We hire out robot cells to assembly plants, for weeks or months at a time. We need a dual-arm industrial robot that assembles and packs at 900 mm benches. Both hands must be able to work on one piece, in front and at either side, and an elbow must be able to move aside while its hand stays still. Benches are pushed right up to the robot.

Every hire brings new operators and some knocks. Between hires the robot is craned out, wiped down, serviced and stored. Our technicians must be able to renew wiring and find the zero position on site. Lines to the hands must not hang outside, where they snag. The halls are dusty, with oil mist, at 5 to 40 °C. ISO 10218-1 applies, and no arm may fall when power is cut.

It must fit what we own:
- Cabinets with 15 servo channels (three-phase 200 V, 24 V, 5 V, RS-485).
- Cell base plates with M16 threads at (±220, ±140) and (±140, ±220) mm from the middle, and 12 mm dowels at (±200, −200) and (−190, 190).
- Tools for four M6 threads and two 6 mm dowel holes on a 63 mm circle, fed by twelve wires and two 4 mm air hoses.

| Target | Value |
|---|---|
| Driven axes | 15 |
| Payload | 10 kg an arm, centre up to 150 mm beyond the tool face |
| Reach, shoulder to tool face | at least 750 mm |
| Speed of the tool face, arm straight | at least 2 m/s |
| Repeatability | 0.2 mm |
| Mass | at most 250 kg |
| Height, arms lowered | at most 1500 mm |
| Foot | within 600 x 600 mm |
| Position kept without mains | 1 year |
| Volume | 300 a year |
| Price without cabinet | 60,000 euros |

The maker has turning, milling, grinding, sheet-metal, welding, painting and assembly shops. Foundries, forges, moulders, board houses and drive makers supply the rest.

The designer's answer:

## What a loaded, level arm asks

I size for a load centre 165 mm beyond the tool face, a tenth more than asked. The worst case at rest is a straight, level arm. At the shoulder the payload gives 10 × 9.81 × (0.875 + 0.165) = 102 N m. The arm beyond it is estimated at 24 kg with its centre 0.40 m out, which adds 94 N m. Together that is 196 N m.

## Seven axes an arm, and one waist

Fifteen channels could drive two six-axis arms and three torso axes. A six-axis arm cannot move its elbow while the hand stays still, so each arm gets seven axes and the waist gets the last.

A fixed torso would save the waist. With shoulders 265 mm to each side, however, the far arm reaches only 875 − 530 = 345 mm past the near shoulder. Two hands could hardly share a piece on a side bench. A torso that turns ±170° takes both shoulders there.

From the body outward the axes are S, L, E, U, R, B and T, by turns rolling and bending. Upper arm and forearm are 360 mm each, and B lies 155 mm from the tool face. These lengths come from the joints set end to end: 160 of upper arm, 22 of actuator band, a 1 mm gap and 177 of elbow link make 360.

The shoulders stand 1200 mm high, 300 above the bench. The torso ends soon above them, which keeps the height down.

## Standing close to the bench

A 500 mm foot centred under the waist would reach 250 mm forward. I set it 92.5 mm back, so its edge lies 157.5 mm ahead of the waist axis. The column is an oblique cone whose front stands plumb, 120 mm ahead of that axis.

## One hollow joint, in four sizes

Wires and hoses must stay inside, so each joint needs an open middle. A solid motor and gear would push the lines outside. Every axis therefore has gear, motor, brake and encoder round one hollow shaft.

A planetary gear with 1 arcminute of backlash would lose 875 × 0.00029 = 0.25 mm at the shoulder alone. Strain wave gears avoid that.

For S and L the ratio is 120:
- Ratio 100 gives 2.6 × 101 × 0.7 = 184 N m lasting, less than 196.
- Ratio 160 needs 3514 rpm for 2 m/s, and the motor stops at 3500.

All figures below are in N m. Lasting torque is the motor's through a gear of 0.7 efficiency, or the gear's mean limit if lower.

| Axis | Gear, ratio | Asked | Lasting | Peak / gear's limit | Brake at the joint |
|---|---|---|---|---|---|
| Waist | 40, 160 | 195 | 473 | 833 / 841 | 644 |
| S, L | 32, 120 | 196 | 220 | 454 / 459 | 363 |
| E, U | 25, 120 | 98 | 118 | 216 / 217 | 182 |
| R, B | 20, 100 | 34 | 56 | 104 / 107 | 66 |
| T | 20 flat, 50 | 20 | 24 | 38 / 39 | 33 |

The waist's 195 is for speeding up: about 60 kg m² × 2.27 rad/s in 0.7 s. T's 20 is a load 0.2 m off its axis. At that efficiency each amplifier's current limit stops short of its gear's peak, but by 3% at most. A gear at 0.8 would take 454 × 0.8 / 0.7 = 519 at a blocked S, over its 459, so the limits must be lowered to suit the gears' best efficiency.

Tilting sets the waist's size. With both loaded arms level and forward and the shoulder brakes falling on at full speed, each shoulder passes an estimated 344 N m, or 688 together. Each arm also pulls outward with 20 kg m × (2.97 rad/s)² = 176 N, 0.3 m above the bearing. With the 100 mm offset and the torso's weight, that makes about 950. Gear 32 bears 580 and gear 40 bears 849. I take gear 40, and the controller must keep both loaded arms slower when they stretch forward together.

Brakes are closed by springs and opened by 24 V, so a power cut holds the arms.

The encoder ring has five pole pairs, read to 12 bits each. At L that is 2π × 875 / (5 × 4096 × 121) = 0.002 mm a count at the tool face.

## Drum and paddle instead of a fork

A fork would hold each bending joint from both sides. The gear's crossed roller bearing already carries tilting, so one side is enough. One link ends in a drum that holds the actuator, and the next in a paddle screwed to its output. Both ends of the bore then open under a removable cover, where the harness turns.

Apart from details such as the earth point, each link is symmetric about the plane of its two axes, so one casting serves both arms. Six link patterns do the work of twelve, at 600 castings a year each. This is the main answer to the price, along with four motor sizes and one encoder board for all fifteen joints.

## Materials and processes

Milling the closed, hollow links from billet is not practical, and 600 a year does not call for metal dies. Cored sand castings suit them. They need 1.5° of draft, and bores cored 4 mm under size for machining.

| Pieces | Material | Process |
|---|---|---|
| Pedestal | cast iron | sand cast, milled, painted |
| Torso, links, covers | aluminium A356 | sand cast, milled, painted |
| Waist and tool flanges, yokes, disc hubs | steel C45 | turned |
| Roll flange | aluminium 7075-T6 | turned |
| Actuator frames, rear caps, lids | aluminium 6061-T6 | turned |
| Hollow shafts | 16MnCr5 | turned, case-hardened, ground |
| Cable liners | stainless 304 tube | sawn, polished |
| Liner bushes, torso caps | acetal | turned |
| Base panel, hatch, battery lids | sheet steel | laser cut, painted |
| Back panel, crown lid | aluminium 5052 | laser cut, painted |
| Plug plate, tie bridges | stainless 304 | laser cut, tumbled |
| Home key | tool steel O1 | laser cut, ground |
| Gaskets; flange grommets | NBR | die-cut; moulded |
| Circuit boards | FR4 | etched, placed |

Iron goes only where mass does not move. Taken as a plain tube of its neck's section, 240 mm across with 14 mm walls, the pedestal tilts 0.1 mrad under 950 N m: about 0.1 mm at a hand 1.1 m out.

Side walls are set link by link: 8 mm at the shoulder, 11 in the upper arm, 7 in elbow link and forearm, and 5 in wrist and hand. Their strength at the covers' openings, under hard stops and knocks, is not shown yet and has to be worked out.

Gears, frameless motors, brakes, bearings, seals, connectors and screws are bought.

## Lines that twist inside

Two trunks rise from the base panel through the waist's 43 mm bore to a plug plate. Seven plug pairs and two hose unions join each arm's harness there, so a worn harness comes out without touching its trunk.

A 13.8 mm bundle enters the 29 mm bore at S, and 10.4 mm remains in the 17 mm bore at R. One jacketed cable would have to twist as a whole. I use loose, greased pairs, triples and quads, tied in each link; only the tool's lines run free from the wrist link to the tool flange. Polished liners keep them off the spinning shafts.

## Building, moving and finding zero

1. Build and close each actuator on the bench.
2. Bolt down the pedestal; add waist actuator, flange, torso and plug plate.
3. Build each arm outward, link by link, on pilots and dowels.
4. Lay the harness from one open cover to the next; then close covers and panels.

Plugged holes in the drums let a straight driver reach the hidden output screws. Gaskets, 0.5 mm squeezed to 0.4, seal the arms' covers and every panel and lid on pedestal and torso; bare sheet on a milled face would let dust and oil mist in. With screws at its upper corners alone the back panel would span 152 mm there and could bow off its gasket, so two more stand between them. Two M12 eyebolts go under the crown lid for the crane. Each bears 340 kg, more than the whole robot's 220, which hangs plumb with both arms pointing forward. The lid's gasket comes off first, because their 30 mm collars would stand partly on it and must sit on metal. A key stowed inside the back panel drops into grooves across each joint and sets zero.

## Check against the brief

| Target | Verdict |
|---|---|
| 15 axes | met |
| 10 kg at 150 mm | met at rest, sized at 165; missed in a power cut while S and L both run, which may overload E's bearing; other stops to be tested |
| Reach 750 mm | met, 875 |
| 2 m/s | met by one arm, 170°/s × 0.875 m = 2.6, if the limit of E's bearing is confirmed; missed by both at once when loaded and stretched forward |
| Repeatability 0.2 mm | to be tested |
| 250 kg | met, 220 |
| Height 1500 mm | met, 1343 over the lid's screws |
| Foot 600 x 600 mm | met, 505 x 500 |
| Position kept 1 year | to be tested; 1500 mAh / (8 × 0.01 mA) is about two years |
| Base plate, tools, lines, cabinet | met in fit: eight bolt and three dowel holes in the foot; four M6 and two 6 mm holes on 63 mm, twelve wires and two 4 mm hoses at each hand; 15 motors for 200 V. The buyer has yet to say whether a channel gives the waist's 5 A, and up to 8.8 A for seconds; life of the tool's hoses to be tested |
| Dust, oil mist, 5 to 40 °C | to be tested; die-cut NBR gaskets lie under the arms' covers, the panels on pedestal and torso and the battery lids |
| Arms hold without power | met by the brakes; ISO 10218-1 to be assessed |
| 300 a year | suits the chosen processes |
| 60,000 euros | not costed, which must be done before an order; shared castings, four motor sizes and one encoder board serve it |

Weak spots:
- E's bearing has very little margin: an estimated 254 N m of its 258 when S's or L's brake falls on at full speed. The waist's would see about 950 of its 849 if both loaded arms, level and forward, were stopped like that together, so the controller must hold each arm to 30°/s about its shoulder there. Even then such a stop asks about 845 + 105 × (30 / 170)² = 848, which leaves almost no margin. The gear maker must confirm both limits. The waist must get a stronger crossed roller bearing, sized with margin over 950 so that both arms may run at full speed; it will cost mass and perhaps a wider neck. The brake that S and L share must be softer, though still well above the 196 N m it holds. In a power cut while both axes run, their stops pull square to each other and may ask E's bearing for up to 254 × √2 = 359 N m, more than it bears, so that need is missed. The brake's torque has to be worked out for this case, and the arm will take longer to stop.
- With B and T both at their ends, the tool's hoses twist an estimated 840° a metre, and they bear about 500. They are wear parts. Turned the same way, B's 110° and T's 180° add up to that twist, so the controller must hold their signed sum to 290 × 500 / 840, about 170°; a bent hand then turns its tool less far to that side.
- Some fixed wire loops at the plugs are tighter than I would like, at R4 to R8. They need longer tails, unless the wires' makers allow these radii.

The model that follows has neither the stronger waist bearing nor the softer brake, and both must be made before its release. The amplifiers' lower current limits and the controller's limits on stretched arms and on B with T are not in it either, and must be set by then.

design.py (build123d, millimetres) builds the pieces and their assembly, and ends with product, the parts list, where each made piece names the folder of its shop programs. Its other words: bodies: what moves as one, the first standing still; joins: how the copies of a body hold; joints: a tree, each at 0 in the pose drawn; couples: gears, screws, belts and cables; order: each copy with the way it comes from, and how far; show: about six seconds of the product at work; stands: false if it is held, hung or bolted down; mounted: what a wall, door or bench holds; part_of: the larger machine; yearly: how many are made in a year; spec: the ratings, loads, sizes and flows of such a product; drives: what moves each axis; tools: tool points with their payload; harnesses: wires and cables with their ends, holds and runs, cut to length. Part 1 of 4:

FILE: design.py
"""Fifteen-axis dual-arm industrial robot, 10 kg an arm."""
import math
from bisect import bisect
from collections import defaultdict
from dataclasses import dataclass, replace
from functools import cache, partial
from itertools import accumulate

from build123d import *


# ---- Axes
SHOULDER_Z, SHOULDER_Y, SHOULDER_X = 1200, -100, 265
UPPER_ARM, FOREARM, HAND = 360, 360, 155
AXES = "SLEURBT"
RANGE = dict(waist=170, S=180, L=110, E=170, U=135, R=180, B=110, T=180)  # to each side; the controller keeps them
SPEED = dict(waist=130, S=170, L=170, E=170, U=170, R=200, B=200, T=400)
POSE = {
    "left": dict(S=-33, L=-54, E=-10, U=-103, R=5, B=23, T=0),
    "right": dict(S=50, L=62, E=21, U=108, R=54, B=-98, T=0),
}

# ---- Screws: thread -> pitch, clearance hole, counterbore
# Cap screws are class 12.9. All screws but those for earth go in with threadlocker, which is listed as no join
PITCH = {2: 0.4, 2.5: 0.45, 3: 0.5, 4: 0.7, 5: 0.8, 6: 1.0, 8: 1.25, 12: 1.75}
CLEAR = {2: 2.4, 2.5: 2.9, 3: 3.4, 4: 4.5, 5: 5.5, 6: 6.6, 8: 9}
HEAD_ROOM = {3: 6.5, 4: 8, 5: 10, 6: 11, 8: 14}
LINK_WASHER = {3: (7, 0.6), 4: (8, 0.8), 5: (10, 1), 8: (16, 1.6)}  # hardened and captive, under the heads that bear on a casting
LEAD_IN, EDGE_BREAK = 0.5, 0.3
# At zero the home key drops between the flanks of the grooves on both sides of a joint's seam. Their floors are level, but for
# those of the tool flange, which the key's toe reaches over the bearing ring
HOME_GROOVE = (4, 4, 10)  # width, depth under the actuator's band, length
HOME_KEY, KEY_TONGUE, KEY_PLAY = (36, 9), (20, 10), 0.03  # length and height of its back and of its level tongue
KEY_SCREW, KEY_STOWED = (4, 8), (0, 33)  # it is kept inside the back panel
PILOT_PLAY, UNIT_PLAY = 0.1, 0.04  # come off the spigot, and off a bought unit
RING_GRIP, SHAFT_GRIP = 0.02, 0.01  # ball bearing seats, N7 and k5; with both rings pressed, the bearings have C3 clearance
DOWEL_GRIP, SEAL_GRIP = 0.01, 0.2  # over the size of their holes
DOWEL_PLAY, REAMED = 0.1, 0.2  # in the hole that slips over a dowel; what a reamer takes
GLUE_PLAY = 0.06
DRAFT = 1.5
UP = (Align.CENTER, Align.CENTER, Align.MIN)
DOWN = (Align.CENTER, Align.CENTER, Align.MAX)


def polar(radius, angle):
    return radius * math.cos(math.radians(angle)), radius * math.sin(math.radians(angle))


@dataclass(frozen=True)
class Ring:
    """A circle of screws. A dowel of their size may stand between two of them, half sunk."""
    pcd: float
    thread: float
    count: int
    length: float
    first: float = 0

    @property
    def angles(self):
        return [self.first + 360 * k / self.count for k in range(self.count)]

    @property
    def points(self):
        return [polar(self.pcd / 2, angle) for angle in self.angles]

    @property
    def dowel_half(self):
        return max(self.thread, 4)

    @property
    def washer_room(self):
        return LINK_WASHER[self.thread][0] + 0.5

    def dowel(self, turn=0):
        return polar(self.pcd / 2, 90 + self.first - 180 / self.count + turn)

    def clocked(self, turn):
        return replace(self, first=(self.first + turn) % (360 / self.count))


# ---- Hollow actuators: z = 0 is the seat of the frame's band, the output looks to +z
BRIM_T = 2.5  # the flexspline's clamped brim
LID_SUNK, LID_PROUD = 2, 3  # the output lid is the next link's pilot
LID_PLAY, LID_FLOAT, LID_LEDGE = 0.03, 0.1, 3  # it slips into the gear on a weak retaining compound, which seals; a ledge in that link shuts it in
LID_FLOOR, LID_TOP = 2, 7  # the nose seal's seat; its boss reaches over the shaft's nose and carries the cable liner
PULLER_GROOVE = (1.5, 1)  # round that boss: width, depth
NOSE, NOSE_AIR, NOSE_RAMP = 2.5, 0.7, 1.3  # the shaft ends this far beyond the output, so that its track runs 1.6 past the seal's lip
CAM_PLATE = 3
YOKE_FLOOR, WASHER_T = 3.5, 1
AIR_GAP = 0.4
POTTING, POTTING_AIR = 1, 0.5  # epoxy over the end windings, and air beyond it
BRAKE_FLANGE, BRAKE_HUB, BRAKE_SPIGOT, BRAKE_POCKET = 4, 6, 1.5, 2
CAP_DEPTH, CAP_FLOOR = 11, 2  # over the code disc
CAP_SHELF, CAP_WALL = 7, 1.5  # round it the cap is lower, so that the plugs stand free
POST_H, BOARD_T = 1.5, 1.6
DISC_GAP, DISC_T, DISC_LIP = 5.5, 1, 1.5  # code disc behind the brake; its hub's lip stops on the shaft's tail
BUSH_PROUD, LINER_SEAT = 2.5, 2.5
LEAD_HOLE = 6  # for the motor's leads in their sleeve
BRAKE_SOCKET, BRAKE_WELL = (6, 7, 8), (4.4, 4, 3.2)
WINDOW = (15, 6)  # for the encoder's header
BOARD_DEPTH, BOARD_HALF = 19, 28
BOARD_HOLES = [(3.5, -23.5), (3.5, 23.5)]
BOARD_PLUG, BOARD_SENSOR, BOARD_LATCH = 14, 4, (4, 4)  # from the board's straight edge


@dataclass(frozen=True)
class Drive:
    size: int
    band_d: float  # the frame's flange, which shows beside the seam
    band: float
    body_d: float
    brim: float  # where the gear sits on the frame
    web: float
    hub_d: float
    hub_top: float
    gear_d: float
    gear_length: float
    ring_length: float  # brim and outer ring of the crossed roller bearing
    output_d: float
    teeth_d: float
    cam_width: float
    lid_d: float
    shaft_d: float
    tail_d: float  # under the size of the seal's lip, so that keyway and groove pass it untouched
    shaft_bore: float
    liner: tuple  # outside, wall
    bearing: tuple  # outside, width
    seal: tuple
    key: tuple  # width, length, depth in the shaft
    circlip: tuple  # thickness, groove diameter, groove width, height of the lugs
    stator_d: float
    stack: float
    winding: float
    rotor_d: float
    yoke_d: float
    brake_length: float
    brake_bore: float
    mark: float  # bearing of the home grooves in the band
    mount: Ring
    gear: Ring
    output: Ring
    cam: Ring
    cap: Ring
    shaft_flange: float = 6
    variant: str = ""

    tag = property(lambda d: f"{d.size}{d.variant}")
    face = property(lambda d: d.brim + d.gear_length)
    cam_top = property(lambda d: d.face - LID_SUNK - 1)
    cam_back = property(lambda d: d.cam_top - d.cam_width)
    web_back = property(lambda d: d.brim - d.web)
    stack_top = property(lambda d: d.web_back - POTTING_AIR - POTTING - d.winding)
    stack_back = property(lambda d: d.stack_top - d.stack)
    hub_back = property(lambda d: d.stack_back + YOKE_FLOOR + WASHER_T)
    brake_top = property(lambda d: d.stack_back - d.winding - POTTING - POTTING_AIR)
    brake_back = property(lambda d: d.brake_top - d.brake_length)
    cap_seat = property(lambda d: d.brake_back + BRAKE_SPIGOT)
    frame_back = property(lambda d: d.cap_seat + BRAKE_FLANGE)
    back = property(lambda d: d.brake_back - CAP_DEPTH)
    shelf = property(lambda d: d.brake_back - CAP_SHELF)
    shaft_back = property(lambda d: d.brake_back - DISC_GAP - DISC_T)
    shaft_nose = property(lambda d: d.face + NOSE)
    flange_d = property(lambda d: d.cam.pcd + 3 * d.cam.thread)
    seal_seat = property(lambda d: d.hub_top - d.bearing[1] - d.seal[1] - 0.5)
    cable_bore = property(lambda d: d.liner[0] - 2 * d.liner[1])
    boss_d = property(lambda d: d.seal[0] + 6)
    disc_d = property(lambda d: d.brake_bore + 16)
    brake_screws = property(lambda d: Ring(d.cap.pcd, 3, 2, 8, 90))
    key_z = property(lambda d: d.brake_top - BRAKE_HUB + 1.5 + d.key[1] / 2)
    mount_seat = property(lambda d: d.band - d.mount.thread - 0.5)
    board_y = property(lambda d: d.brake_bore / 2 + 0.5)
    posts = property(lambda d: [(-y, d.board_y + x) for x, y in BOARD_HOLES])
    lead_x = property(lambda d: 5 - d.stator_d / 2)  # the motor's leads pass the brake's outer pole, outside its coil
    brake_plug = property(lambda d: polar(-d.lead_x, 18))
    recess_d = property(lambda d: d.gear_d + 3)  # in the link that covers the gear


SIZE_20 = Drive(
    size=20, band_d=108, band=18, body_d=88, brim=15, web=4, hub_d=42, hub_top=19.5,
    gear_d=90, gear_length=29, ring_length=20, output_d=70, teeth_d=51, cam_width=8, lid_d=54,
    shaft_d=25, tail_d=24, shaft_bore=19.5, liner=(18, 0.5), bearing=(37, 7), seal=(33, 4), key=(2, 12, 1.2), circlip=(1.2, 22.9, 1.3, 4.4),
    stator_d=76, stack=10, winding=4, rotor_d=53, yoke_d=48, brake_length=14, brake_bore=35, mark=45,
    mount=Ring(100, 4, 12, 20), gear=Ring(84, 3, 12, 25), output=Ring(62, 3, 16, 12, 11.25),
    cam=Ring(32, 3, 4, 8), cap=Ring(82, 3, 4, 18, 45))
FLAT_20 = replace(  # the flange roll has a flat gear on the same motor
    SIZE_20, variant="T", gear_length=19, ring_length=15, cam_width=6, shaft_flange=4,
    gear=Ring(84, 3, 12, 20), output=Ring(61.4, 3, 8, 12, 22.5), cam=Ring(32, 3, 4, 6))
SIZE_25 = Drive(
    size=25, band_d=130, band=22, body_d=106, brim=18, web=5, hub_d=53, hub_top=26,
    gear_d=110, gear_length=34, ring_length=23, output_d=86, teeth_d=64, cam_width=9, lid_d=67,
    shaft_d=35, tail_d=34, shaft_bore=28, liner=(25, 0.5), bearing=(47, 7), seal=(42, 4), key=(3, 14, 1.8), circlip=(1.5, 32.3, 1.6, 5.4),
    stator_d=92, stack=12, winding=5, rotor_d=66, yoke_d=60, brake_length=16, brake_bore=47, mark=45,
    mount=Ring(121, 4, 8, 25, 22.5), gear=Ring(102, 4, 12, 30), output=Ring(77, 4, 12, 16),
    cam=Ring(43, 3, 4, 8), cap=Ring(99, 3, 4, 18, 45))
SIZE_32 = Drive(
    size=32, band_d=170, band=36, body_d=134, brim=14, web=6, hub_d=60, hub_top=24,
    gear_d=142, gear_length=42, ring_length=27, output_d=111, teeth_d=81, cam_width=11, lid_d=86,
    shaft_d=40, tail_d=38, shaft_bore=32, liner=(30, 0.5), bearing=(52, 7), seal=(47, 4), key=(3, 14, 1.8), circlip=(1.75, 36, 1.85, 5.8),
    stator_d=118, stack=14, winding=6, rotor_d=77, yoke_d=69, brake_length=18, brake_bore=52, mark=0,
    mount=Ring(158, 5, 12, 40, 15), gear=Ring(132, 5, 12, 35), output=Ring(100, 5, 12, 20, 15),
    cam=Ring(48, 3, 4, 8), cap=Ring(126, 3, 4, 18, 45))
SIZE_40 = Drive(
    size=40, band_d=206, band=30, body_d=160, brim=24, web=8, hub_d=86, hub_top=34,
    gear_d=170, gear_length=51, ring_length=34, output_d=135, teeth_d=102, cam_width=14, lid_d=107,
    shaft_d=60, tail_d=58, shaft_bore=50, liner=(45, 1), bearing=(78, 10), seal=(72, 4), key=(4, 16, 2.5), circlip=(2, 55, 2.15, 7.3),
    stator_d=142, stack=16, winding=7, rotor_d=104, yoke_d=96, brake_length=20, brake_bore=74, mark=0,
    mount=Ring(189, 8, 8, 35, 22.5), gear=Ring(158, 6, 12, 45), output=Ring(122, 6, 12, 18, 15),
    cam=Ring(71, 3, 4, 8), cap=Ring(151, 3, 4, 18, 45))
DRIVES = {d.size: d for d in (SIZE_20, SIZE_25, SIZE_32, SIZE_40)}
DRIVE_OF = dict(waist=SIZE_40, S=SIZE_32, L=SIZE_32, E=SIZE_25, U=SIZE_25, R=SIZE_20, B=SIZE_20, T=FLAT_20)
# Ratio, and the gear's limits for mean torque, peak torque and tilting moment, N m
GEARING = dict(waist=(160, 586, 841, 849), S=(120, 281, 459, 580), L=(120, 281, 459, 580), E=(120, 140, 217, 258), U=(120, 140, 217, 258),
               R=(100, 64, 107, 187), B=(100, 64, 107, 187), T=(50, 24, 39, 93))
GEAR_EFFICIENCY = 0.7
MOTOR = {20: (0.8, 250, 1), 25: (1.4, 440, 1.7), 32: (2.6, 800, 3.1), 40: (4.2, 1300, 5)}  # lasting N m, W at 3000 rpm, A at 200 V
MOTOR_PEAK = 2.5  # times the lasting torque: what a winding bears for seconds
CURRENT_LIMIT = dict(waist=8.8, S=6.4, L=6.4, E=3.1, U=3.1, R=1.85, B=1.85, T=1.35)  # A: each amplifier stops short of its gear's peak torque
# Nearly twice what a level arm and its load ask at the motor; each slips before its gear's peak torque is reached
BRAKE_TORQUE = {20: 0.65, 25: 1.5, 32: 3, 40: 4}
PAYLOAD, LOAD_CENTRE = 10, 165
# Seconds to full speed. The controller works each ramp out from the posture and the tool's mass, centre and inertia, between these for
# a light move and for the rated load at full reach
RAMP = (0.3, 0.7)

TOOL_D, TOOL_T, TOOL_BORE, TOOL_GROOVE = 80, 11, 17, 5
RIM_SCREWS, RIM_SCREW_Z = Ring(TOOL_D, 3, 2, 4, 102), TOOL_T - 6
# A rubber grommet is pressed into the bore and grips the user's hoses and wires; its collar is squeezed between flange and output lid
GROMMET_COLLAR, GROMMET_SEAT, GROMMET_ENDS, GROMMET_GRIP = (21, 2.4), (23, 2), (-7, 3.5), 0.2
HOSE_D, QUAD_D = 4, 1.9
GROMMET_HOSES, GROMMET_QUADS = [(-2.7, -2), (2.7, -2)], [(-3, 2.6), (0, 3.6), (3, 2.6)]
TOOL_THREADS = Ring(63, 6, 4, TOOL_T, 45)
TOOL_DOWELS = Ring(63, 6, 2, TOOL_T)
ROLL_D, ROLL_T = 102, 12
ROLL_SCREWS = Ring(93, 4, 12, 20)
ROLL_INNER = (-15, 15)  # bearings of the two that lie under the wrist link's cover
# The torso is screwed to a flange on the waist's output, plumb beneath the crown's and the back's openings
WAIST_D, WAIST_T, WAIST_PILOT = 194, 14, 110
TORSO_SCREWS = Ring(172, 8, 2, 30)  # the circle of the outermost ones and of the dowel
TORSO_PLACES = [(0, -86)] + [(side * x, y) for x, y in ((19, -84), (55, 56), (30, 65)) for side in (-1, 1)]
FLANGE_SEAT = 7  # under the heads of the output screws

# ---- Plug plate: it stands on the waist flange behind the back panel. Places are the left arm's
PILLAR, PILLAR_AT = (4, 7, 100), (22, 43)  # thread, flats, length
TIE_POST, TIE_POST_AT, TRUNK_TIE = 65, (10, 42), (15, 31, -58)  # it hangs from the plate, and the trunk is tied to it on the bench
PLATE = (114, 76, 40)  # width, depth, middle behind the waist axis
# Housing, cut-out and place. The lower housings snap in; the notches for their latches are left off
PLATE_PLUGS = {**{f"signals {k + 1}": ("DF11 2x10", (5.6, 22.6), (8 + 13 * k, 19)) for k in range(4)},
               **{f"motors {k + 1}": ("Micro-Fit 2x6", (7.5, 19.5), (35 + 13 * k, 45)) for k in range(2)},
               "user": ("DF11 2x6", (5.6, 14.6), (49, 66))}
PLATE_UNIONS = [(11, 67), (33, 67)]

# ---- Links: the bending axis is z, the cover lies at +z, and the link runs out along +x
WALL = 5
SEAM, PAD_H, ROOT_R, EDGE_R = 1, 1.5, 5, 3
COVER_WALL, COVER_SEAT, COVER_SCREW, SCREW_INSET, BOSS_R = 4, 5, Ring(0, 4, 1, 12), 4.5, 4.8
COVER_THREAD, COVER_CROWN = 8, 4.6
GASKET_T, GASKET_GAP = 0.5, 0.4  # as cut, and squeezed by the cover's screws
SKIRT_PLAY = 5
PLUG_THREAD, PLUG_LENGTH, PLUG_SINK = 5, 5, 8  # drain plugs
BRIDGE_W, BRIDGE_T, BRIDGE_DROP, LEDGE_W = 10, 2, 5, 12  # the bar that the harness is tied to
TIE_SLOT, TIE_PITCH = (5, 2.5), 8
EARTH_SCREW, EARTH_THREAD, EARTH_STEP = (4, 6), 7.5, 13  # each casting's earth point, on a ledge beside the bridge
ACCESS_PLUG = {4: 6, 5: 8}  # screw -> thread of the plugged hole in the drum through which a straight driver reaches it
MARK_PAD, MARK_SLOT, MARK_ROOT = (34, 13), (22, 4), 4  # home mark
BADGE_SINK = 1.6
ACCESS_DEPTH, ACCESS_SPOT = 12, 0.5  # its thread, and the spot face round it
# A cover's contours: share of its height, of its head's radius and of its tail
DOME = ((0, 1, 1), (0.2, 0.985, 1), (0.38, 0.945, 0.99), (0.53, 0.885, 0.93), (0.65, 0.81, 0.66),
        (0.75, 0.72, 0.3), (0.86, 0.57, 0.09), (0.95, 0.37, 0.01), (1, 0.15, 0))
FULL_DOME = ((0, 1, 1), (0.2, 0.985, 1), (0.38, 0.95, 1), (0.53, 0.89, 1), (0.65, 0.82, 1),
             (0.76, 0.72, 0.93), (0.87, 0.56, 0.66), (0.955, 0.36, 0.28), (1, 0.15, 0))


@dataclass(frozen=True)
class Cover:
    radius: float  # of its head
    neck: float  # half width of its tail, carried on to the axis
    tail: tuple  # x and half width at the tail's end
    blend: float
    corner: float
    height: float
    screws: tuple  # bearings from the tail, to both sides
    dome: tuple = DOME
    badge: float = 0  # diameter of the round recess in its crown


@dataclass(frozen=True)
class Link:
    """A drum link holds the bending actuator and sits on a roll output; a paddle link sits on the bending output and holds a roll actuator."""
    drum: bool
    bend: Drive
    roll: Drive
    radius: float
    flank: tuple  # x and half width of the side walls
    rows: tuple  # the round end: x, radius, height on the cover's side, corner radius there
    rim: float  # the cover's face
    seat: float  # the face toward the other link
    nose: tuple  # where the round end begins: x and half width on a paddle link, x and radius on a drum link
    web: float  # under the heads of the output screws
    bridge: tuple  # x, half span
    cover: Cover
    hollow: tuple = ()  # inside a drum link's nose
    slant: float = 0  # of the skirt round the other link's drum
    mark: float = 0  # x of the home mark
    mark_length: float = MARK_PAD[0]
    drain: int = 0  # the side of a drum link's round end that has a drain plug in place of that mark
    nicks: tuple = ()  # x and z of the upright grooves in each side
    wall: float = WALL  # of its sides
    lip: tuple = (6, 4)  # width and depth of the lip round the cover's opening
    opening: tuple = ()  # half width and corner radius of that opening's tail, where the roll axis's torque needs more than the lip
    floor_edge: float = 0  # radius where the floor ends over the nose's hollow, for the harness that lies on it
    drop: float = BRIDGE_DROP  # of the ledges under the cover's face

    end = property(lambda k: k.rows[-1][0])
    tail = property(lambda k: k.cover.tail[0])
    ledge = property(lambda k: k.rim - k.drop)
    clock = property(lambda k: 90 - k.bend.mark if k.drum else -90 - k.roll.mark)  # how its actuator is turned in the seat
    earth = property(lambda k: (k.bridge[0] + EARTH_STEP, -k.bridge[1]))


SHOULDER_LINK = Link(
    drum=True, bend=SIZE_32, roll=SIZE_32, radius=86.5, rim=70, seat=2, web=10, bridge=(66, 48), wall=8, lip=(11, 9), nicks=((0, 30),),
    flank=((0, 72), (88, 76), (132, 90)),
    rows=((70, 85, 82, 16), (92, 85, 80, 24), (107, 85, 80, 44), (124, 85, 85, 85), (138, 85, 85, 85)),
    nose=((95, 0), (97, 36), (102, 62), (110, 100)), hollow=((100, 0), (102, 38), (112, 41)),
    cover=Cover(86, 68, (106, 62), 50, 14, 35, (28, 66, 112, 158)))
UPPER_LINK = Link(
    drum=False, bend=SIZE_32, roll=SIZE_25, radius=92, rim=68, seat=17, web=10, bridge=(78, 48), slant=10, mark=138, wall=11, lip=(12, 11), drop=3,
    flank=((0, 61), (134, 64), (156, 68)),
    rows=((88, 66, 80, 12), (116, 66, 78, 12), (132, 66, 70, 15), (146, 66, 66, 50), (155, 66, 66, 66), (160, 66, 66, 66)),
    nose=((90, 0), (96, 34), (111, 65), (140, 105)),
    cover=Cover(91.5, 60, (132, 63), 45, 15, 32, (23, 56, 110, 158), badge=46))
ELBOW_LINK = Link(
    drum=True, bend=SIZE_25, roll=SIZE_25, radius=66.5, rim=54, seat=14, web=8, bridge=(72, 30), wall=7, lip=(9, 9), opening=(37, 22), floor_edge=2.5,
    mark=166, mark_length=20, drain=1, nicks=((0, 36), (72, 38)),
    flank=((0, 49.5), (133, 50), (166, 74)),
    rows=((70, 66, 62, 16), (125, 66, 60, 20), (143, 68, 64, 48), (160, 69, 69, 69), (177, 66, 66, 66)),
    nose=((86, 0), (87, 16), (113, 38), (129, 40), (132, 70)), hollow=((91, 0), (92, 13), (113, 28), (142, 30)),
    cover=Cover(66, 49, (134, 49), 50, 10, 30, (18, 52, 122, 180)))
FORE_LINK = Link(
    drum=False, bend=SIZE_25, roll=SIZE_20, radius=67, rim=48, seat=9, web=8, bridge=(68, 30), mark=160, wall=7, lip=(9, 6),
    flank=((0, 47), (92, 48), (148, 57)),
    rows=((84, 55.5, 58, 12), (122, 55.5, 56, 13), (138, 55.5, 54, 22), (152, 55.5, 55, 44), (165, 55.5, 55.5, 55.5), (179, 55.5, 55.5, 55.5)),
    nose=((86, 0), (91, 14), (105, 29), (130, 53), (160, 80)),
    cover=Cover(66, 46, (138, 46), 50, 12, 33, (16, 52, 122, 180)))
WRIST_LINK = Link(
    drum=True, bend=SIZE_20, roll=SIZE_20, radius=55.5, rim=51, seat=9, web=12, bridge=(54, 30), mark=143, drain=-1, nicks=((0, 32),),
    flank=((0, 39.5), (92, 44), (104, 62)),
    rows=((58, 57, 58, 16), (100, 57, 57, 22), (122, 57, 57, 38), (138, 57, 57, 57), (162, 57, 57, 57)),
    nose=((60, 0), (61, 16), (86, 37), (107, 39), (110, 70)), hollow=((65, 0), (66, 13), (88, 31), (116, 32)),
    cover=Cover(55, 38.5, (122, 37), 30, 11, 23, (16, 66, 135), FULL_DOME))
HAND_LINK = Link(
    drum=False, bend=SIZE_20, roll=SIZE_20, radius=55.5, rim=42, seat=10, web=5, bridge=(40, 30), mark=89, drop=0,
    flank=((0, 50.5), (72, 51), (88, 58)),
    rows=((54, 54, 52, 12), (68, 54, 52, 22), (80, 54, 53, 44), (92, 54, 54, 54), (103, 55.5, 55.5, 55.5), (110, 55.5, 55.5, 55.5)),
    nose=((57.5, 0), (60, 28), (68, 54), (84, 85)),
    cover=Cover(55, 50, (68, 50), 40, 10, 30, (35, 92, 180), FULL_DOME))
LINKS = {"Shoulder": SHOULDER_LINK, "Upper arm": UPPER_LINK, "Elbow link": ELBOW_LINK,
         "Forearm": FORE_LINK, "Wrist link": WRIST_LINK, "Hand housing": HAND_LINK}
DRUM_OF = {UPPER_LINK: SHOULDER_LINK, FORE_LINK: ELBOW_LINK, HAND_LINK: WRIST_LINK}

# ---- Torso, in the robot's frame
WAIST_Z, NECK_R = 892, 120
WAIST_MARK = 135  # bearing of the home grooves, at the back
S_CLOCK = dict(left=270, right=90)  # how the actuators are turned in their seats
BARREL_R, BARREL_HALF, BARREL_MOUTH = 121, 130, 216
TORSO_WALL, TORSO_WEB = 8, 14
# z, half width, depth behind the waist axis, depth ahead of it, front corner radius
NECK_ROWS = ((WAIST_Z + SEAM, NECK_R, NECK_R, NECK_R, NECK_R), (950, 120.5, NECK_R, 120.5, 120.5), (1010, 123, NECK_R, 125, 115),
             (1060, 126, NECK_R, 135, 102), (1095, 126, NECK_R, 157, 88), (1125, 126, NECK_R, 184, 72),
             (1170, 126, NECK_R, 196, 60), (1250, 126, NECK_R, 190, 60))
CROWN = ((1275, 127, 92), (1300, 126, 76), (1320, 116, 59), (1337, 78, 46))  # z, half length, half width
CROWN_LID, CROWN_SCREWS = (72, 42, 3), [(-60, 0), (60, 0), (-22, -32), (22, -32), (-22, 32), (22, 32)]
# Under the crown lid two bosses take M12 eyebolts to DIN 580, 340 kg each. With both arms pointing forward the robot hangs plumb.
# The lid's gasket comes off first, so that their collars sit on metal
EYEBOLTS, EYE_BOSS = Ring(88, 12, 2, 24), (28, 32)  # the bosses' width and depth
BACK_FOOT, BACK_LEAN = 1024, 27  # the slanted back begins at this height
BACK_PANEL, BACK_PANEL_AT = (196, 136), 130
BACK_SCREWS = [(sx * x, y) for x, y in ((76, 60), (30, 60), (90, -6), (42, -60)) for sx in (-1, 1)]
BACK_PORT_X, BACK_PORT_Y = 40, 8
CAP_D, CAP_X, CAP_T = 33, 25, 3
CAP_STEM, CAP_GRIP, CAP_BORE, CAP_LENGTH = 20, 0.08, 18, 10
CAP_BARB, CAP_NECK = 0.4, 7  # the barb, and how far behind the head it catches
CAP_SLIT, CAP_ROOT = 2.5, 1.5

FOOT, FOOT_T, FOOT_R, FOOT_Y = 500, 20, 100, 92.5
FLOOR_HOLES = [(sx * a, FOOT_Y + sy * b) for a, b in ((220, 140), (140, 220)) for sx in (-1, 1) for sy in (-1, 1)]
FLOOR_DOWELS = [(-200, FOOT_Y - 200), (200, FOOT_Y - 200), (-190, FOOT_Y + 190)]
FLOOR_HOLE_D, FLOOR_DOWEL_D, FLOOR_SPOT_D, FLOOR_SPOT_Z = 18, 12, 27, 18
FLOOR_WASHER = (17, 25.4, 3.4)
# z, radius, middle behind the waist axis: the front stands plumb
COLUMN = ((14, 212, 92.5), (170, 187, 67), (310, 164, 44), (486, 138, 18),
          (600, 126, 6), (730, NECK_R, 0), (WAIST_Z - SEAM, NECK_R, 0))
COVE, COVE_R = ((246, 10), (246, 17), (216, 24.5), (195, 70)), 24  # radius and height of its corners
COLUMN_WALL, WAIST_WELL, WAIST_DOWEL_DEPTH = 14, 208, 10
PANEL, PANEL_T, PANEL_LEAN, PANEL_AT = (176, 330), 3, 19, (0, 190, 235)
PANEL_SCREWS = [(x, y) for x in (-80, 80) for y in (-157, -79, 0, 79, 157)] + [(0, -157), (0, 157)]
PANEL_USER = [(-53, 120), (-21, 120), (11, 120)]
PANEL_AIR = [(x, y) for y in (66, 29, -8) for x in (30, 58)]
PANEL_BATTERY = [(-26, 66), (-26, 0)]
PANEL_POWER, PANEL_SIGNAL = [(-37, -100), (37, -100)], [(-37, -58), (37, -58)]
HATCH, HATCH_AT = (92, 110), (0, 106, 775)
HATCH_BRIDGE, HATCH_BRIDGE_DROP = (-10, 30), 16  # up the hatch and half span
HATCH_EARTH = (HATCH_BRIDGE[1], 24)
HATCH_SCREWS = [(x, y) for x in (-39, 39) for y in (-48, 0, 48)]
OPENING_LAND, PANEL_THREAD = 15, 9  # of a panel on its casting
PORT_HOLE, USER_FLANGE, USER_PITCH = 14.5, 28, 21
INLET, INLET_PITCH = (46, 22), 56
# Each inlet has its key at another place, so that only its own cable goes in. The posts that hold it take that plug's jackscrews
INLET_KEY, INLET_KEYS = (3, 1.5), {"Power inlet": -15, "Power inlet B": -5, "Signal inlet": 5, "Signal inlet B": 15}
JACK_POST, JACK_STUD = (3, 5, 12), 6  # thread, flats, length
# Two modules lie in its insulator, each with two rows of contacts that take a crimp housing from behind: housing, columns
MODULES = {"Power": {"motors": ("Micro-Fit", 12), "brakes": ("Micro-Fit", 8)}, "Signal": {"encoders 1": ("DF11", 12), "encoders 2": ("DF11", 12)}}
MODULE_Y, HOUSINGS = 4.5, {"Micro-Fit": (3, 1.3, 7.3, 6), "DF11": (2, 2.4, 5.4, 4.5)}  # pitch; its well: longer than the columns, wide, deep
BATTERY_LID, LID_SCREWS, BATTERY_OPENING = (62, 48, 1.5), (54, 40), (50, 32)
BATTERY_BOARD, BATTERY_POSTS, POST_LENGTH, HOLDER_PEGS = (80, 50), (72, 40), 25, [(-8.5, 0), (8.5, 0)]
STAY_POSTS, EARTH_AT, EARTH_WASHER_T = [(-48, 143), (48, 143)], (0, -135), 0.6


# ---------------------------------------------------------------- Shared shapes
def contour(*corners):
    """Points (radius, z) of a turned outline from its corners (diameter, z, chamfer)."""
    points = []
    for k, (d, z, *broken) in enumerate(corners):
        here = Vector(d / 2, z)
        if not broken:
            points.append((here.X, here.Y))
            continue
        for other in (corners[k - 1], corners[(k + 1) % len(corners)]):
            point = here + (Vector(other[0] / 2, other[1]) - here).normalized() * broken[0]
            points.append((point.X, point.Y))
    return points


def half_section(points):
    with BuildSketch(Plane.XZ) as sketch:
        with BuildLine():
            Polyline(points, close=True)
        make_face()
    return sketch.sketch


def ring_section(inner_d, outer_d, low, high):
    return half_section(contour((inner_d, low), (outer_d, low), (outer_d, high), (inner_d, high)))


def turned(*corners):
    with BuildPart() as part:
        revolve(half_section(contour(*corners)), Axis.Z)
    return part.part


def rod(d, low, high):
    return turned((0, low), (d, low), (d, high), (0, high))


def rounded_rod(d, low, high, radius):
    with BuildPart() as part:
        add(rod(d, low, high))
        fillet(part.edges().group_by(Axis.Z)[-1], radius)
    return part.part


def bore(d, depth):
    """A bore from z = 0 down, with its lead-in."""
    return turned((0, -depth), (d, -depth), (d, -LEAD_IN), (d + 2 * LEAD_IN, 0), (0, 0))


def thread_depth(thread):
    return math.ceil(2 * thread + 1.5 * PITCH[thread])


def drill_depth(thread, depth=None):
    return (depth or thread_depth(thread)) + 2 * PITCH[thread]


@cache
def tapped(thread, depth=None):
    """A blind thread from z = 0 down, with the drilled hole beneath it."""
    core, full, deep = thread - PITCH[thread], depth or thread_depth(thread), drill_depth(thread, depth)
    return turned((0, 0), (thread, 0), (thread, -full), (core, -full), (core, -deep), (0, -deep - 0.18 * core))


def dowel_seat(ring, turn=0):
    """The reamed hole that a dowel is pressed into, from z = 0 down, with the drilled hole beneath it."""
    core, full = ring.thread - REAMED, ring.dowel_half + 0.5
    return Pos(ring.dowel(turn)) * turned((0, 0), (ring.thread, 0), (ring.thread, -full), (core, -full), (core, -full - 1), (0, -full - 1 - 0.18 * core))


def dowel_depth(ring, web=math.inf):
    """A thin web is drilled right through."""
    return web if web < ring.dowel_half + 2 else ring.dowel_half


def dowel_hole(ring, web=math.inf):
    """The drilled hole that slips over a dowel, from z = 0 up."""
    size, deep = ring.thread + DOWEL_PLAY, dowel_depth(ring, web) + 0.5
    return Pos(ring.dowel()) * turned((0, 0), (size, 0), (size, deep), (0, deep + 0.18 * size))


def home_grooves(radius, bearings, length=HOME_GROOVE[2]):
    """Round-bottomed grooves in a rim of this radius, from z = 0 down."""
    width, depth, _ = HOME_GROOVE
    with BuildPart() as grooves:
        with BuildSketch():
            with Locations([Location(polar(radius + depth, angle), angle) for angle in bearings]):
                SlotOverall(4 * depth, width)
        extrude(amount=-length)
    return grooves.part


def eased(rows, step):
    """Rows at even steps, on curves that pass through the given ones and never overshoot them."""
    spans = [math.hypot(b[0] - a[0], max(abs(v - u) for u, v in zip(a[1:4], b[1:4]))) for a, b in zip(rows, rows[1:])]
    rates = [[(v - u) / h for u, v in zip(a, b)] for a, b, h in zip(rows, rows[1:], spans)]
    slopes = [rates[0], *([2 * p * q / (p + q) if p * q > 0 else 0 for p, q in zip(a, b)] for a, b in zip(rates, rates[1:])), rates[-1]]
    out, count = [], round(sum(spans) / step)
    for i in range(count + 1):
        s, k = i * sum(spans) / count, 0
        while k < len(spans) - 1 and s > spans[k]:
            s, k = s - spans[k], k + 1
        t, h = s / spans[k], spans[k]
        out.append([(1 + 2 * t) * (1 - t) ** 2 * a + t * (1 - t) ** 2 * h * p + t * t * (3 - 2 * t) * b + t * t * (t - 1) * h * q
                    for a, b, p, q in zip(rows[k], rows[k + 1], slopes[k], slopes[k + 1])])
    return out


def section(plane, half, low, top, corner):
    """A smooth outline: half an ellipse below the axis, a cambered box with round corners above it."""
    count = 40
    fine = [Vector(half * c, low * s) for c, s in (polar(1, angle) for angle in range(-90, 0, 3))]
    camber = (half - corner) * math.tan(math.radians(DRAFT))
    fine += [Vector(half - corner, top - corner - camber) + polar(corner, angle) for angle in range(0, 90, 3)] + [Vector(0, top)]
    run = [0, *accumulate((b - a).length for a, b in zip(fine, fine[1:]))]
    spots = [(bisect(run, s := run[-1] * 2 * k / count) - 1, s) for k in range(count // 2)]
    side = [fine[i] + (fine[i + 1] - fine[i]) * ((s - run[i]) / (run[i + 1] - run[i])) for i, s in spots]
    swell = 3 / (2 + math.cos(2 * math.pi / count))  # the curve runs this much inside its poles
    poles = [p * swell for p in [Vector(-p.X, p.Y) for p in side[:0:-1]] + side + fine[-1:]]
    return plane * Face(Wire([Edge.make_bspline(poles, list(range(count + 1)), 3, periodic=True)]))


def lofted(sections):
    with BuildPart() as part:
        loft(sections)
    return part.part


def at_x(x, way=1):
    """The plane across a link at x, looking along the link or against it."""
    return Plane((x, 0, 0), (0, 0, 1), (way, 0, 0))


# ---------------------------------------------------------------- Blue covers
def on_circle(sketch, radius):
    """The corners at which a tail leaves its round head."""
    return [v for v in sketch.vertices() if abs(math.hypot(v.X, v.Y) - radius) < 0.01 and abs(v.Y) > 1]


@cache
def cover_plan(cover, inset=0.0):
    tail, half = cover.tail[0] - inset, cover.tail[1] - inset
    with BuildSketch() as plan:
        Circle(cover.radius - inset)
        Polygon((0, inset - cover.neck), (tail, -half), (tail, half), (0, cover.neck - inset), align=None)
        fillet(on_circle(plan, cover.radius - inset), cover.blend + inset)
        fillet(plan.vertices().group_by(Axis.X)[-1], cover.corner - inset)
    return plan.face()


@cache
def rim_points(cover, count):
    """Even steps round a cover's rim from its tip: each point with the way inward."""
    rim = cover_plan(cover).outer_wire()
    tip = rim.param_at_point((-cover.radius, 0))
    way = -1 if rim.tangent_at(tip).Y > 0 else 1
    shares = [(tip + way * k / count) % 1 for k in range(count)]
    return [(rim.position_at(s), Vector(0, 0, way).cross(rim.tangent_at(s))) for s in shares]


def cover_contour(cover, inset, z, head, tail):
    radius, rim = cover.radius - inset, [p + inward * inset for p, inward in rim_points(cover, 72)]
    points = [p.normalized() * (head * radius + tail * (p.length - radius)) + (0, 0, z) for p in rim[3:] + rim[:3]]
    return Face(Wire([Edge.make_spline(points, periodic=True, parameters=list(range(len(points) + 1)))]))


@cache
def cover_screws(cover):
    """Each rim screw: x, y and the bearing in which its recess opens."""
    marks = [(p + inward * SCREW_INSET, inward) for p, inward in rim_points(cover, 400) if p.Y > -0.01]
    screws = []
    for bearing in cover.screws:
        point, inward = min(marks, key=lambda m: abs(math.degrees(math.atan2(abs(m[0].Y), m[0].X)) - bearing))
        x, y, angle = round(point.X, 1), round(point.Y, 1), round(math.degrees(math.atan2(-inward.Y, -inward.X)))
        screws += [(x, y, angle), (x, -y, -angle)] if y else [(x, 0, 180)]
    return screws


def cover_dome(cover, inset=0.0, drop=0.0, skirt=0.0):
    """The cover's outside, or with inset and drop its inside; skirt carries it on below the rim."""
    height, reach = cover.height - GASKET_GAP, cover.radius / 3
    rows = [(rise * height - drop * rise ** 0.6 if rise else -skirt, head * cover.radius, tail * reach) for rise, head, tail in cover.dome]
    return lofted([cover_contour(cover, inset, z, r / cover.radius, t / reach) for z, r, t in eased(rows, cover.radius / 17)])


def cover_room(cover):
    boss_r = HEAD_ROOM[COVER_SCREW.thread] / 2 + 2.5
    with BuildPart() as room:
        add(cover_dome(cover, COVER_WALL, COVER_CROWN, 1))
        with Locations([(x, y, -3) for x, y, _ in cover_screws(cover)]):
            Cone(boss_r, boss_r + 2, cover.height + 3, align=UP, mode=Mode.SUBTRACT)
    return room.part


def make_cover(cover):
    recess = HEAD_ROOM[COVER_SCREW.thread]
    with BuildPart() as part:
        add(cover_dome(cover))
        add(cover_room(cover), mode=Mode.SUBTRACT)
        with BuildSketch(Plane.XY.offset(COVER_SEAT)):
            with Locations([Location((x, y), angle) * Pos(recess / 2, 0) for x, y, angle in cover_screws(cover)]):
                SlotCenterToCenter(recess, recess)
        extrude(amount=cover.height, mode=Mode.SUBTRACT)
        with Locations([(x, y, COVER_SEAT) for x, y, _ in cover_screws(cover)]):
            Hole(CLEAR[COVER_SCREW.thread] / 2, COVER_SEAT + 1)
        if cover.badge:
            add(rod(cover.badge, cover.height - GASKET_GAP - BADGE_SINK, cover.height), mode=Mode.SUBTRACT)
    return part.part


def make_gasket(cover):
    screws = [(x, y) for x, y, _ in cover_screws(cover)]
    with BuildPart() as part:
        with BuildSketch() as inside:
            add(cover_plan(cover, COVER_WALL + 1))
            with Locations(screws):
                Circle(BOSS_R, mode=Mode.SUBTRACT)
        extrude(cover_plan(cover), GASKET_T, (0, 0, 1))
        extrude(inside.sketch, GASKET_T, (0, 0, 1), mode=Mode.SUBTRACT)
        with Locations(screws):
            Hole(CLEAR[COVER_SCREW.thread] / 2)
    return part.part


# ---------------------------------------------------------------- Arm links
def link_plan(link, inset):
    flank = [(x + inset * (k > 0) / 2, half - inset) for k, (x, half) in enumerate(link.flank)]
    flank.append((link.end + 20, flank[-1][1]))
    with BuildSketch() as plan:
        Circle(link.radius - inset)
        Polygon([(x, -half) for x, half in flank] + flank[::-1], align=None)
        fillet(on_circle(plan, link.radius - inset), link.cover.blend + inset)
        fillet([v for v in plan.vertices() if abs(v.X - flank[1][0]) < 0.01], 2 * ROOT_R + inset)
    return plan.face()


@cache
def link_body(link, inset=0.0):
    """The link before the cover's face and the step are cut: upright side walls that flow into a round end."""
    _, radius, top, corner = link.rows[0]
    rows = [(x, link.radius + 8, radius, top, corner) for x in (-link.radius - 4, 10)]
    rows += [(x, r, r, top, corner) for x, r, top, corner in link.rows]
    with BuildPart() as body:
        loft([section(Plane.YZ.offset(x), half - inset, low - inset, top - inset, corner - inset) for x, half, low, top, corner in eased(rows, 8)])
        extrude(link_plan(link, inset), 120, both=True, mode=Mode.INTERSECT)
    return body.part


def link_nose(link, inset):
    """What the step leaves standing: a turned nose on a drum link, a prow on a paddle link."""
    with BuildPart() as nose:
        with BuildSketch():
            with BuildLine():
                if link.drum:
                    points = list(link.hollow) if inset else [*link.nose, (link.nose[-1][0] + 18, 160)]
                    FilletPolyline(points, radius=2 * ROOT_R - inset)
                    Polyline(points[-1], (250, points[-1][1]), (250, 0), points[0])
                else:
                    points = [(x + inset * (1 + y / 100), y) for x, y in link.nose]
                    points = [(x, -y) for x, y in points[:0:-1]] + points
                    Spline(points)
                    Polyline(points[-1], (250, points[-1][1]), (250, points[0][1]), points[0])
            make_face()
        if link.drum:
            revolve(axis=Axis.X)
        else:
            extrude(amount=150, both=True)
    return nose.part.rotate(Axis.X, 90 * link.drum)


@cache
def link_step(link, inset=0.0):
    """The room in which the other link swings. Its floor falls away to both sides, for draft."""
    level = link.seat + PAD_H + inset
    floor = Plane.XY.offset(level).rotated((0, link.slant, 0))
    with BuildPart() as half:
        with Locations(floor * Pos(40, 0)):
            Box(320, 2 * link.radius + 16, 112, align=DOWN)
        add(link_nose(link, inset), mode=Mode.SUBTRACT)
        if radius := link.floor_edge if inset else ROOT_R:
            top = min(half.faces().filter_by(GeomType.PLANE), key=lambda f: abs(floor.to_local_coords(f.center()).Z))
            fillet([e for e in top.edges() if e.geom_type != GeomType.LINE], radius)
    with BuildPart() as step:
        add(half.part.rotate(Axis((0, 0, level), (1, 0, 0)), DRAFT))
        split(bisect_by=Plane.XZ, keep=Keep.BOTTOM)
        mirror(about=Plane.XZ)
    return step.part


def half_width(link, x):
    return min(eased(link.rows, 1), key=lambda row: abs(row[0] - x))[1]


def mark_slot(length=MARK_SLOT[0]):
    with BuildPart() as slot:
        with BuildSketch(Plane.XY.offset(0.2)):
            SlotOverall(length, MARK_SLOT[1])
        extrude(amount=-1.7, taper=20)
    return slot.part


def home_mark(length):
    """A raised pad with a groove, which lines up with the next link at the home pose."""
    with BuildPart() as pad:
        with BuildSketch(Plane.XY.offset(-2.5)) as foot:
            RectangleRounded(length, MARK_PAD[1], 4)
        extrude(amount=5.5, taper=12)
        extrude(foot.sketch, -MARK_ROOT, taper=-2 * DRAFT)
        with Locations((0, 0, 3)):
            add(mark_slot(length - MARK_PAD[0] + MARK_SLOT[0]), mode=Mode.SUBTRACT)
    return pad.part


@cache
def link_blank(link):
    """The link's outside with its step, the pad at the seam and the home marks."""
    with BuildPart() as blank:
        add(link_body(link))
        add(link_step(link), mode=Mode.SUBTRACT)
        fillet(blank.edges(Select.NEW), EDGE_R)
        if not link.slant:
            add(rod(link.bend.band_d, link.seat, link.seat + PAD_H + 4))
        if link.mark:
            with Locations([Plane((link.mark, side * half_width(link, link.mark), 0), (1, 0, 0), (0, side, 0)) for side in (-1, 1) if side != link.drain]):
                add(home_mark(link.mark_length))
        for x, z in link.nicks:
            with Locations([Plane((x, side * (link.flank[1][1] if x else link.radius), z), (0, 0, 1), (0, side, 0)) for side in (-1, 1)]):
                add(mark_slot(), mode=Mode.SUBTRACT)
    return blank.part


def output_face(link):
    """Where the link bears on the output before it: an x on a drum link, a z on a paddle link."""
    if not link.drum:
        return link.bend.face - DRUM_OF[link].seat
    return link.end + SEAM - (link.roll.face - link.roll.band) - ROLL_T * (link is WRIST_LINK)


def output_plane(link):
    """That face as the output sees it: z points into the link."""
    return at_x(output_face(link), -1) if link.drum else Plane.XY.offset(output_face(link))


def seat_plane(link):
    """The seat of the actuator that a link holds."""
    return Plane((0, 0, link.seat), (1, 0, 0), (0, 0, -1)) if link.drum else at_x(link.end)


def output_fit(link):
    """The recess over that output, the pilot bore, and the ring of screws."""
    drive = link.roll if link.drum else link.bend
    return (ROLL_D + 2, drive.lid_d, ROLL_SCREWS) if link is WRIST_LINK else (drive.recess_d, drive.lid_d, drive.output)


def ring_screws(link):
    """Places (y, z) of a drum link's output screws: those outside round the nose, and those under the cover."""
    places = [(round(-b, 3), round(a, 3)) for a, b in output_fit(link)[2].points]
    inner = [polar(ROLL_SCREWS.pcd / 2, 90 + angle) for angle in ROLL_INNER] if link is WRIST_LINK else [p for p in places if p[1] > 30]
    return [p for p in places if p[1] < 1], inner


def access_ports(link):
    """Where the axes of the screws under the cover leave the drum, at the low side of each hole."""
    reach = ACCESS_PLUG[output_fit(link)[2].thread] / 2 + 2 * ACCESS_SPOT
    return [Plane((-math.sqrt(link.radius ** 2 - (abs(y) + reach) ** 2), y, z), (0, 0, 1), (-1, 0, 0)) for y, z in ring_screws(link)[1]]


def seam_grooves(link):
    """The seam with the actuator that turns this link, and the radius of that actuator's band."""
    if link.drum:
        return at_x(link.end), link.roll.band_d / 2
    return Plane((0, 0, link.seat), (1, 0, 0), (0, 0, -1)), link.bend.band_d / 2


def bridge_holes(link):
    return [(link.bridge[0], side * link.bridge[1]) for side in (-1, 1)]


def seat_depth(drive):
    """Thickness of the ring that takes an actuator's screws."""
    return math.ceil(drill_depth(drive.mount.thread)) + 3

def drain_ports(link):
    """Places of the plugs in a link's side, which let out what grease has passed the gear's output seal."""
    if link.drum:
        x = output_face(link) + 10
        return [Plane((x, link.drain * half_width(link, x), 0), (1, 0, 0), (0, link.drain, 0))] if link.drain else []
    return [Plane((0, side * link.radius, output_face(link) - 7), (1, 0, 0), (0, side, 0)) for side in (-1, 1)]


def drain_depth(link, port):
    return abs(port.origin.Y) - output_fit(link)[0] / 2


def opening_plan(link):
    """The way in under the cover: the cover's outline, less the lip."""
    cover, lip_width = link.cover, link.lip[0]
    if link.opening:
        half, corner = (size + lip_width for size in link.opening)
        cover = replace(cover, neck=half, tail=(link.tail, half), corner=corner)
    return cover_plan(cover, lip_width)


CORED = 4  # bores are cored this much under size


@cache
def link_room(link):
    """The cored inside: the way of the harness, the cover's opening and the rough bores."""
    face, (recess_d, pilot_d, _), lip_depth = output_face(link), output_fit(link), link.lip[1]
    passage = pilot_d - LID_LEDGE - CORED
    wall_x = face - link.web - CORED / 2 if link.drum else link.end - seat_depth(link.roll)
    with BuildPart() as room:
        add(link_body(link, link.wall))
        with Locations((wall_x, 0, link.rim - lip_depth)):
            Box(400, 300, 200, align=(Align.MAX, Align.CENTER, Align.MAX), mode=Mode.INTERSECT)
        add(link_step(link, WALL), mode=Mode.SUBTRACT)
        with BuildSketch(Plane.XY.offset(link.rim - lip_depth - 1)):
            add(opening_plan(link))
            with Locations((wall_x, 0)):
                Rectangle(100, 200, align=(Align.MIN, Align.CENTER), mode=Mode.SUBTRACT)
        extrude(amount=lip_depth + 9, dir=(0, 0, 1))
        if link.drum:
            add(rod(2 * link.radius - 4, link.seat - 1, link.seat + seat_depth(link.bend)), mode=Mode.SUBTRACT)
        else:
            over = face + link.web + CORED / 2
            add(rounded_rod(recess_d + 8, -10, over, link.web - 1 if link.drop else 2), mode=Mode.SUBTRACT)
            if link.slant:  # a solid ring over the skirt leads the arm's moment from the side walls into the hub
                add(rounded_rod(2 * link.radius + 2, -10, face + 4, 12), mode=Mode.SUBTRACT)
                with Locations((pilot_d / 2, 0, over)):  # round the head it is as high as the hub, so that the core has no thin edge
                    Box(200, 200, 20, align=(Align.MAX, Align.CENTER, Align.MAX), mode=Mode.SUBTRACT)
        with BuildSketch(Plane.XY.offset(link.rim - 15)):
            with Locations([Location((x, y), angle) * Pos(8, 0) for x, y, angle in cover_screws(link.cover)]):
                SlotCenterToCenter(16, 2 * BOSS_R)
        extrude(amount=30, mode=Mode.SUBTRACT)
        with BuildSketch(Plane.XY.offset(link.ledge + CORED / 2)):
            with Locations([(x, y + math.copysign(15, y)) for x, y in [*bridge_holes(link), link.earth]]):
                SlotCenterToCenter(30, 2 * BOSS_R, rotation=90)
        extrude(amount=-13, mode=Mode.SUBTRACT)
        if link.drum:
            add(rod(link.bend.body_d - CORED, link.seat - 8, link.seat + seat_depth(link.bend) + 1))
            with Locations(at_x(face)):
                add(turned((0, -link.web - 4), (passage, -link.web - CORED / 2), (passage, CORED / 2),
                           (recess_d - CORED, CORED / 2), (recess_d - CORED, link.end - face + 8), (0, link.end - face + 8)))
        else:
            add(turned((0, link.seat - 8), (recess_d - CORED, link.seat - 8), (recess_d - CORED, face - CORED / 2),
                       (passage, face - CORED / 2), (passage, link.rim + 4), (0, link.rim + 4)))
            with Locations(at_x(link.end)):
                free, back = link.roll.body_d + 3, link.roll.back - 4
                add(turned((0, back), (free, back, 1), (free, -seat_depth(link.roll)), (link.roll.body_d - CORED, -seat_depth(link.roll)),
                           (link.roll.body_d - CORED, 8), (0, 8)))
    return max(room.solids(), key=lambda solid: solid.volume)


def skirt_top(link):
    return link.bend.band - DRUM_OF[link].seat + SEAM


def head_circle(ring):
    """Diameter of the flat under a ring of screw heads."""
    return ring.pcd + ring.washer_room + 1


def hub_flat(link):
    """That flat on a paddle link. Where the tie bridge lies on the cover's face, it runs on under the bridge."""
    return head_circle(link.bend.output) if link.drop else link.bend.recess_d


def make_link(link):
    face, (recess_d, pilot_d, screws) = output_face(link), output_fit(link)
    with BuildPart() as part:
        add(link_blank(link))
        with Locations((link.tail + 1, 0, link.rim)):
            Box(400, 300, 60, align=(Align.MAX, Align.CENTER, Align.MIN), mode=Mode.SUBTRACT)
        add(link_room(link), mode=Mode.SUBTRACT)
        # The seat of the actuator that this link holds
        held = link.bend if link.drum else link.roll
        with Locations(seat_plane(link)):
            add(bore(held.body_d, seat_depth(held) + 1), mode=Mode.SUBTRACT)
            with Locations(held.mount.clocked(link.clock).points):
                add(tapped(held.mount.thread), mode=Mode.SUBTRACT)
            add(dowel_seat(held.mount, link.clock), mode=Mode.SUBTRACT)
        # The recess, pilot and screws on the output that carries it
        bears = at_x(face) if link.drum else Plane((0, 0, face), (1, 0, 0), (0, 0, -1))
        with Locations(bears):
            add(rod(recess_d, 0, link.end - face + 1 if link.drum else face), mode=Mode.SUBTRACT)
            add(bore(pilot_d, LID_PROUD + LID_FLOAT), mode=Mode.SUBTRACT)
            add(rod(pilot_d - LID_LEDGE, -link.web - CORED / 2 - 0.5, 0), mode=Mode.SUBTRACT)
        with Locations(output_plane(link)):
            add(dowel_hole(screws, link.web), mode=Mode.SUBTRACT)
        if link.drum:
            outside, inside = ring_screws(link)
            heads = face - link.web
            with Locations([Pos(0, y, z) * at_x(heads).location for y, z in outside + inside]):
                Cylinder(CLEAR[screws.thread] / 2, link.web, align=UP, mode=Mode.SUBTRACT)
            with Locations([Pos(0, y, z) * at_x(heads).location for y, z in outside]):
                Cylinder(screws.washer_room / 2, heads - link.nose[0][0], align=DOWN, mode=Mode.SUBTRACT)
            add(inner_seat(link), mode=Mode.SUBTRACT)
            with Locations(access_ports(link)):
                plug = ACCESS_PLUG[screws.thread]
                Cylinder(plug / 2, ACCESS_DEPTH, align=DOWN, mode=Mode.SUBTRACT)
                Cylinder(plug / 2 + ACCESS_SPOT, ACCESS_DEPTH, align=UP, mode=Mode.SUBTRACT)
        else:
            add(rod(hub_flat(link), face + link.web, link.rim + 1), mode=Mode.SUBTRACT)
            with Locations([(x, y, face) for x, y in screws.points]):
                Cylinder(CLEAR[screws.thread] / 2, link.web, align=UP, mode=Mode.SUBTRACT)
            if link.slant:
                add(rod(link.bend.band_d + SKIRT_PLAY, -20, skirt_top(link)), mode=Mode.SUBTRACT)
        for port in drain_ports(link):
            with Locations(port):
                CounterSinkHole(PLUG_THREAD / 2, PLUG_SINK / 2, drain_depth(link, port) + 1, 90)
        with Locations([(x, y, link.rim) for x, y, _ in cover_screws(link.cover)]):
            add(tapped(COVER_SCREW.thread, COVER_THREAD), mode=Mode.SUBTRACT)
        if link.drop:
            with BuildSketch(Plane.XY.offset(link.ledge)):
                with Locations((link.bridge[0], 0)):
                    SlotCenterToCenter(2 * link.bridge[1], LEDGE_W, rotation=90)
                with Locations((link.earth[0], link.earth[1] / 2)):
                    SlotCenterToCenter(link.bridge[1], LEDGE_W, rotation=90)
            extrude(amount=link.drop, mode=Mode.SUBTRACT)
        with Locations([(x, y, link.ledge) for x, y in bridge_holes(link)]):
            add(tapped(3), mode=Mode.SUBTRACT)
        with Locations((*link.earth, link.ledge)):
            add(tapped(EARTH_SCREW[0], EARTH_THREAD), mode=Mode.SUBTRACT)
        seam, radius = seam_grooves(link)
        add(seam * home_grooves(radius, (-90, 90)), mode=Mode.SUBTRACT)
    return part.part


BACK_FACE_D, BACK_FACE_W = 40, 6  # the flats under screw heads that are cut from behind, through the pilot bore


def back_faces(ring, places):
    """Middles of those flats."""
    share = (head_circle(ring) + 1 - BACK_FACE_D) / ring.pcd
    return [(a * share, b * share) for a, b in places]


WRIST_FLAT = (44, 8, 39)  # across, wide, floor


def inner_seat(link):
    """The flats under the screw heads inside a drum link."""
    heads = output_face(link) - link.web
    with BuildPart() as flats:
        if link is WRIST_LINK:
            with BuildSketch(Plane.XY.offset(WRIST_FLAT[2])):
                with Locations((heads - WRIST_FLAT[1] / 2, 0)):
                    SlotOverall(*WRIST_FLAT[:2], rotation=90)
            extrude(amount=link.rim)
        else:
            with Locations([Pos(0, y, z) * at_x(heads).location for y, z in back_faces(link.roll.output, ring_screws(link)[1])]):
                Cylinder(BACK_FACE_D / 2, BACK_FACE_W, align=DOWN)
    return flats.part


def make_bridge(half_span):
    with BuildPart() as part:
        with BuildSketch():
            SlotCenterToCenter(2 * half_span, BRIDGE_W)
            with GridLocations(2 * half_span, 0, 2, 1):
                Circle(CLEAR[3] / 2, mode=Mode.SUBTRACT)
            with GridLocations(TIE_PITCH, 0, 6, 1):
                SlotOverall(*TIE_SLOT, rotation=90, mode=Mode.SUBTRACT)
        extrude(amount=BRIDGE_T)
    return part.part


# ---------------------------------------------------------------- Torso
BARREL = Plane((0, SHOULDER_Y, SHOULDER_Z), (0, 1, 0), (1, 0, 0))
BACK = Plane((0, NECK_R, BACK_FOOT), (-1, 0, 0), (0, *polar(1, BACK_LEAN)))
BACK_FACE = Plane(BACK.from_local_coords((0, BACK_PANEL_AT, PAD_H)), BACK.x_dir, BACK.z_dir)
CHEST = Plane((0, SHOULDER_Y - BARREL_R + CAP_T, SHOULDER_Z), (1, 0, 0), (0, -1, 0))
CROWN_Z, CROWN_OPENING = CROWN[-1][0], (50, 27)
S_SEAT = SHOULDER_X - SHOULDER_LINK.end - SEAM - SIZE_32.band
WAIST_SEAT = WAIST_Z - SEAM - SIZE_40.band
WAIST_FACE = WAIST_SEAT + SIZE_40.face
TORSO_BRIDGE, TORSO_BRIDGE_DROP = (-14, 70), 16  # up the back panel and half span
TORSO_EARTHS = [(side * TORSO_BRIDGE[1], TORSO_BRIDGE[0] + up) for up in (-EARTH_STEP, EARTH_STEP) for side in (-1, 1)]
TORSO_FACE = WAIST_FACE + WAIST_T
PLATE_Z = TORSO_FACE + LID_PROUD + PILLAR[2]


def roofed(length, width, depth):
    """A block that stands on the XY plane and is drafted along x: its floor and ends fall away from the middle."""
    fall = width / 2 * math.tan(math.radians(DRAFT))
    with BuildPart() as block:
        for x in (-width / 2, 0, width / 2):
            with BuildSketch(Plane.YZ.offset(x)):
                with Locations((0, -fall * bool(x))):
                    RectangleRounded(length + 2 * fall * bool(x), depth, ROOT_R, align=(Align.CENTER, Align.MIN))
        loft(ruled=True)
    return block.part


def back_outline(inset=0.0):
    with BuildSketch() as outline:
        Rectangle(BACK_PANEL[0] - 2 * inset, BACK_PANEL[1] - 2 * inset)
        fillet(outline.vertices().group_by(Axis.Y)[0], 56 - inset)
        fillet(outline.vertices().group_by(Axis.Y)[-1], 26 - inset)
    return outline.face()


def neck(inset=0.0):
    with BuildPart() as part:
        loft([section(Plane((0, 0, z), (-1, 0, 0)), *(size - inset for size in sizes)) for z, *sizes in eased(NECK_ROWS, 14)])
        with Locations(BACK.offset(-inset - 2 * bool(inset)) * Pos(0, 140)):
            add(roofed(400, 300, 160), mode=Mode.SUBTRACT)
    return part.part


@cache
def torso_blank():
    end_r = BARREL_R - BARREL_HALF * math.tan(math.radians(DRAFT))
    with BuildPart() as blank:
        with BuildSketch(Plane((0, SHOULDER_Y, SHOULDER_Z), (1, 0, 0), (0, *polar(1, 50)))) as side:
            with BuildLine():
                FilletPolyline((-BARREL_HALF, end_r), (0, BARREL_R), (BARREL_HALF, end_r), radius=300)
                Polyline((-BARREL_HALF, end_r), (-BARREL_HALF, 0), (BARREL_HALF, 0), (BARREL_HALF, end_r))
            make_face()
            fillet([v for v in side.vertices() if abs(v.Y - end_r) < 0.01], 2.5)
        revolve(axis=Axis(BARREL.origin, BARREL.z_dir))
        add(neck())
        for z, half_length, half_width in eased(CROWN, 5):
            with BuildSketch(Plane((0, SHOULDER_Y, z))):
                Ellipse(half_length, half_width)
        loft()
        extrude(BACK_FACE * back_outline(-2), -PAD_H - 5)
        with Locations([Plane((side * BARREL_HALF, SHOULDER_Y, SHOULDER_Z - end_r + 3), (0, 0, 1), (side, 0, 0)) for side in (-1, 1)]):
            add(mark_slot(), mode=Mode.SUBTRACT)
    return blank.part
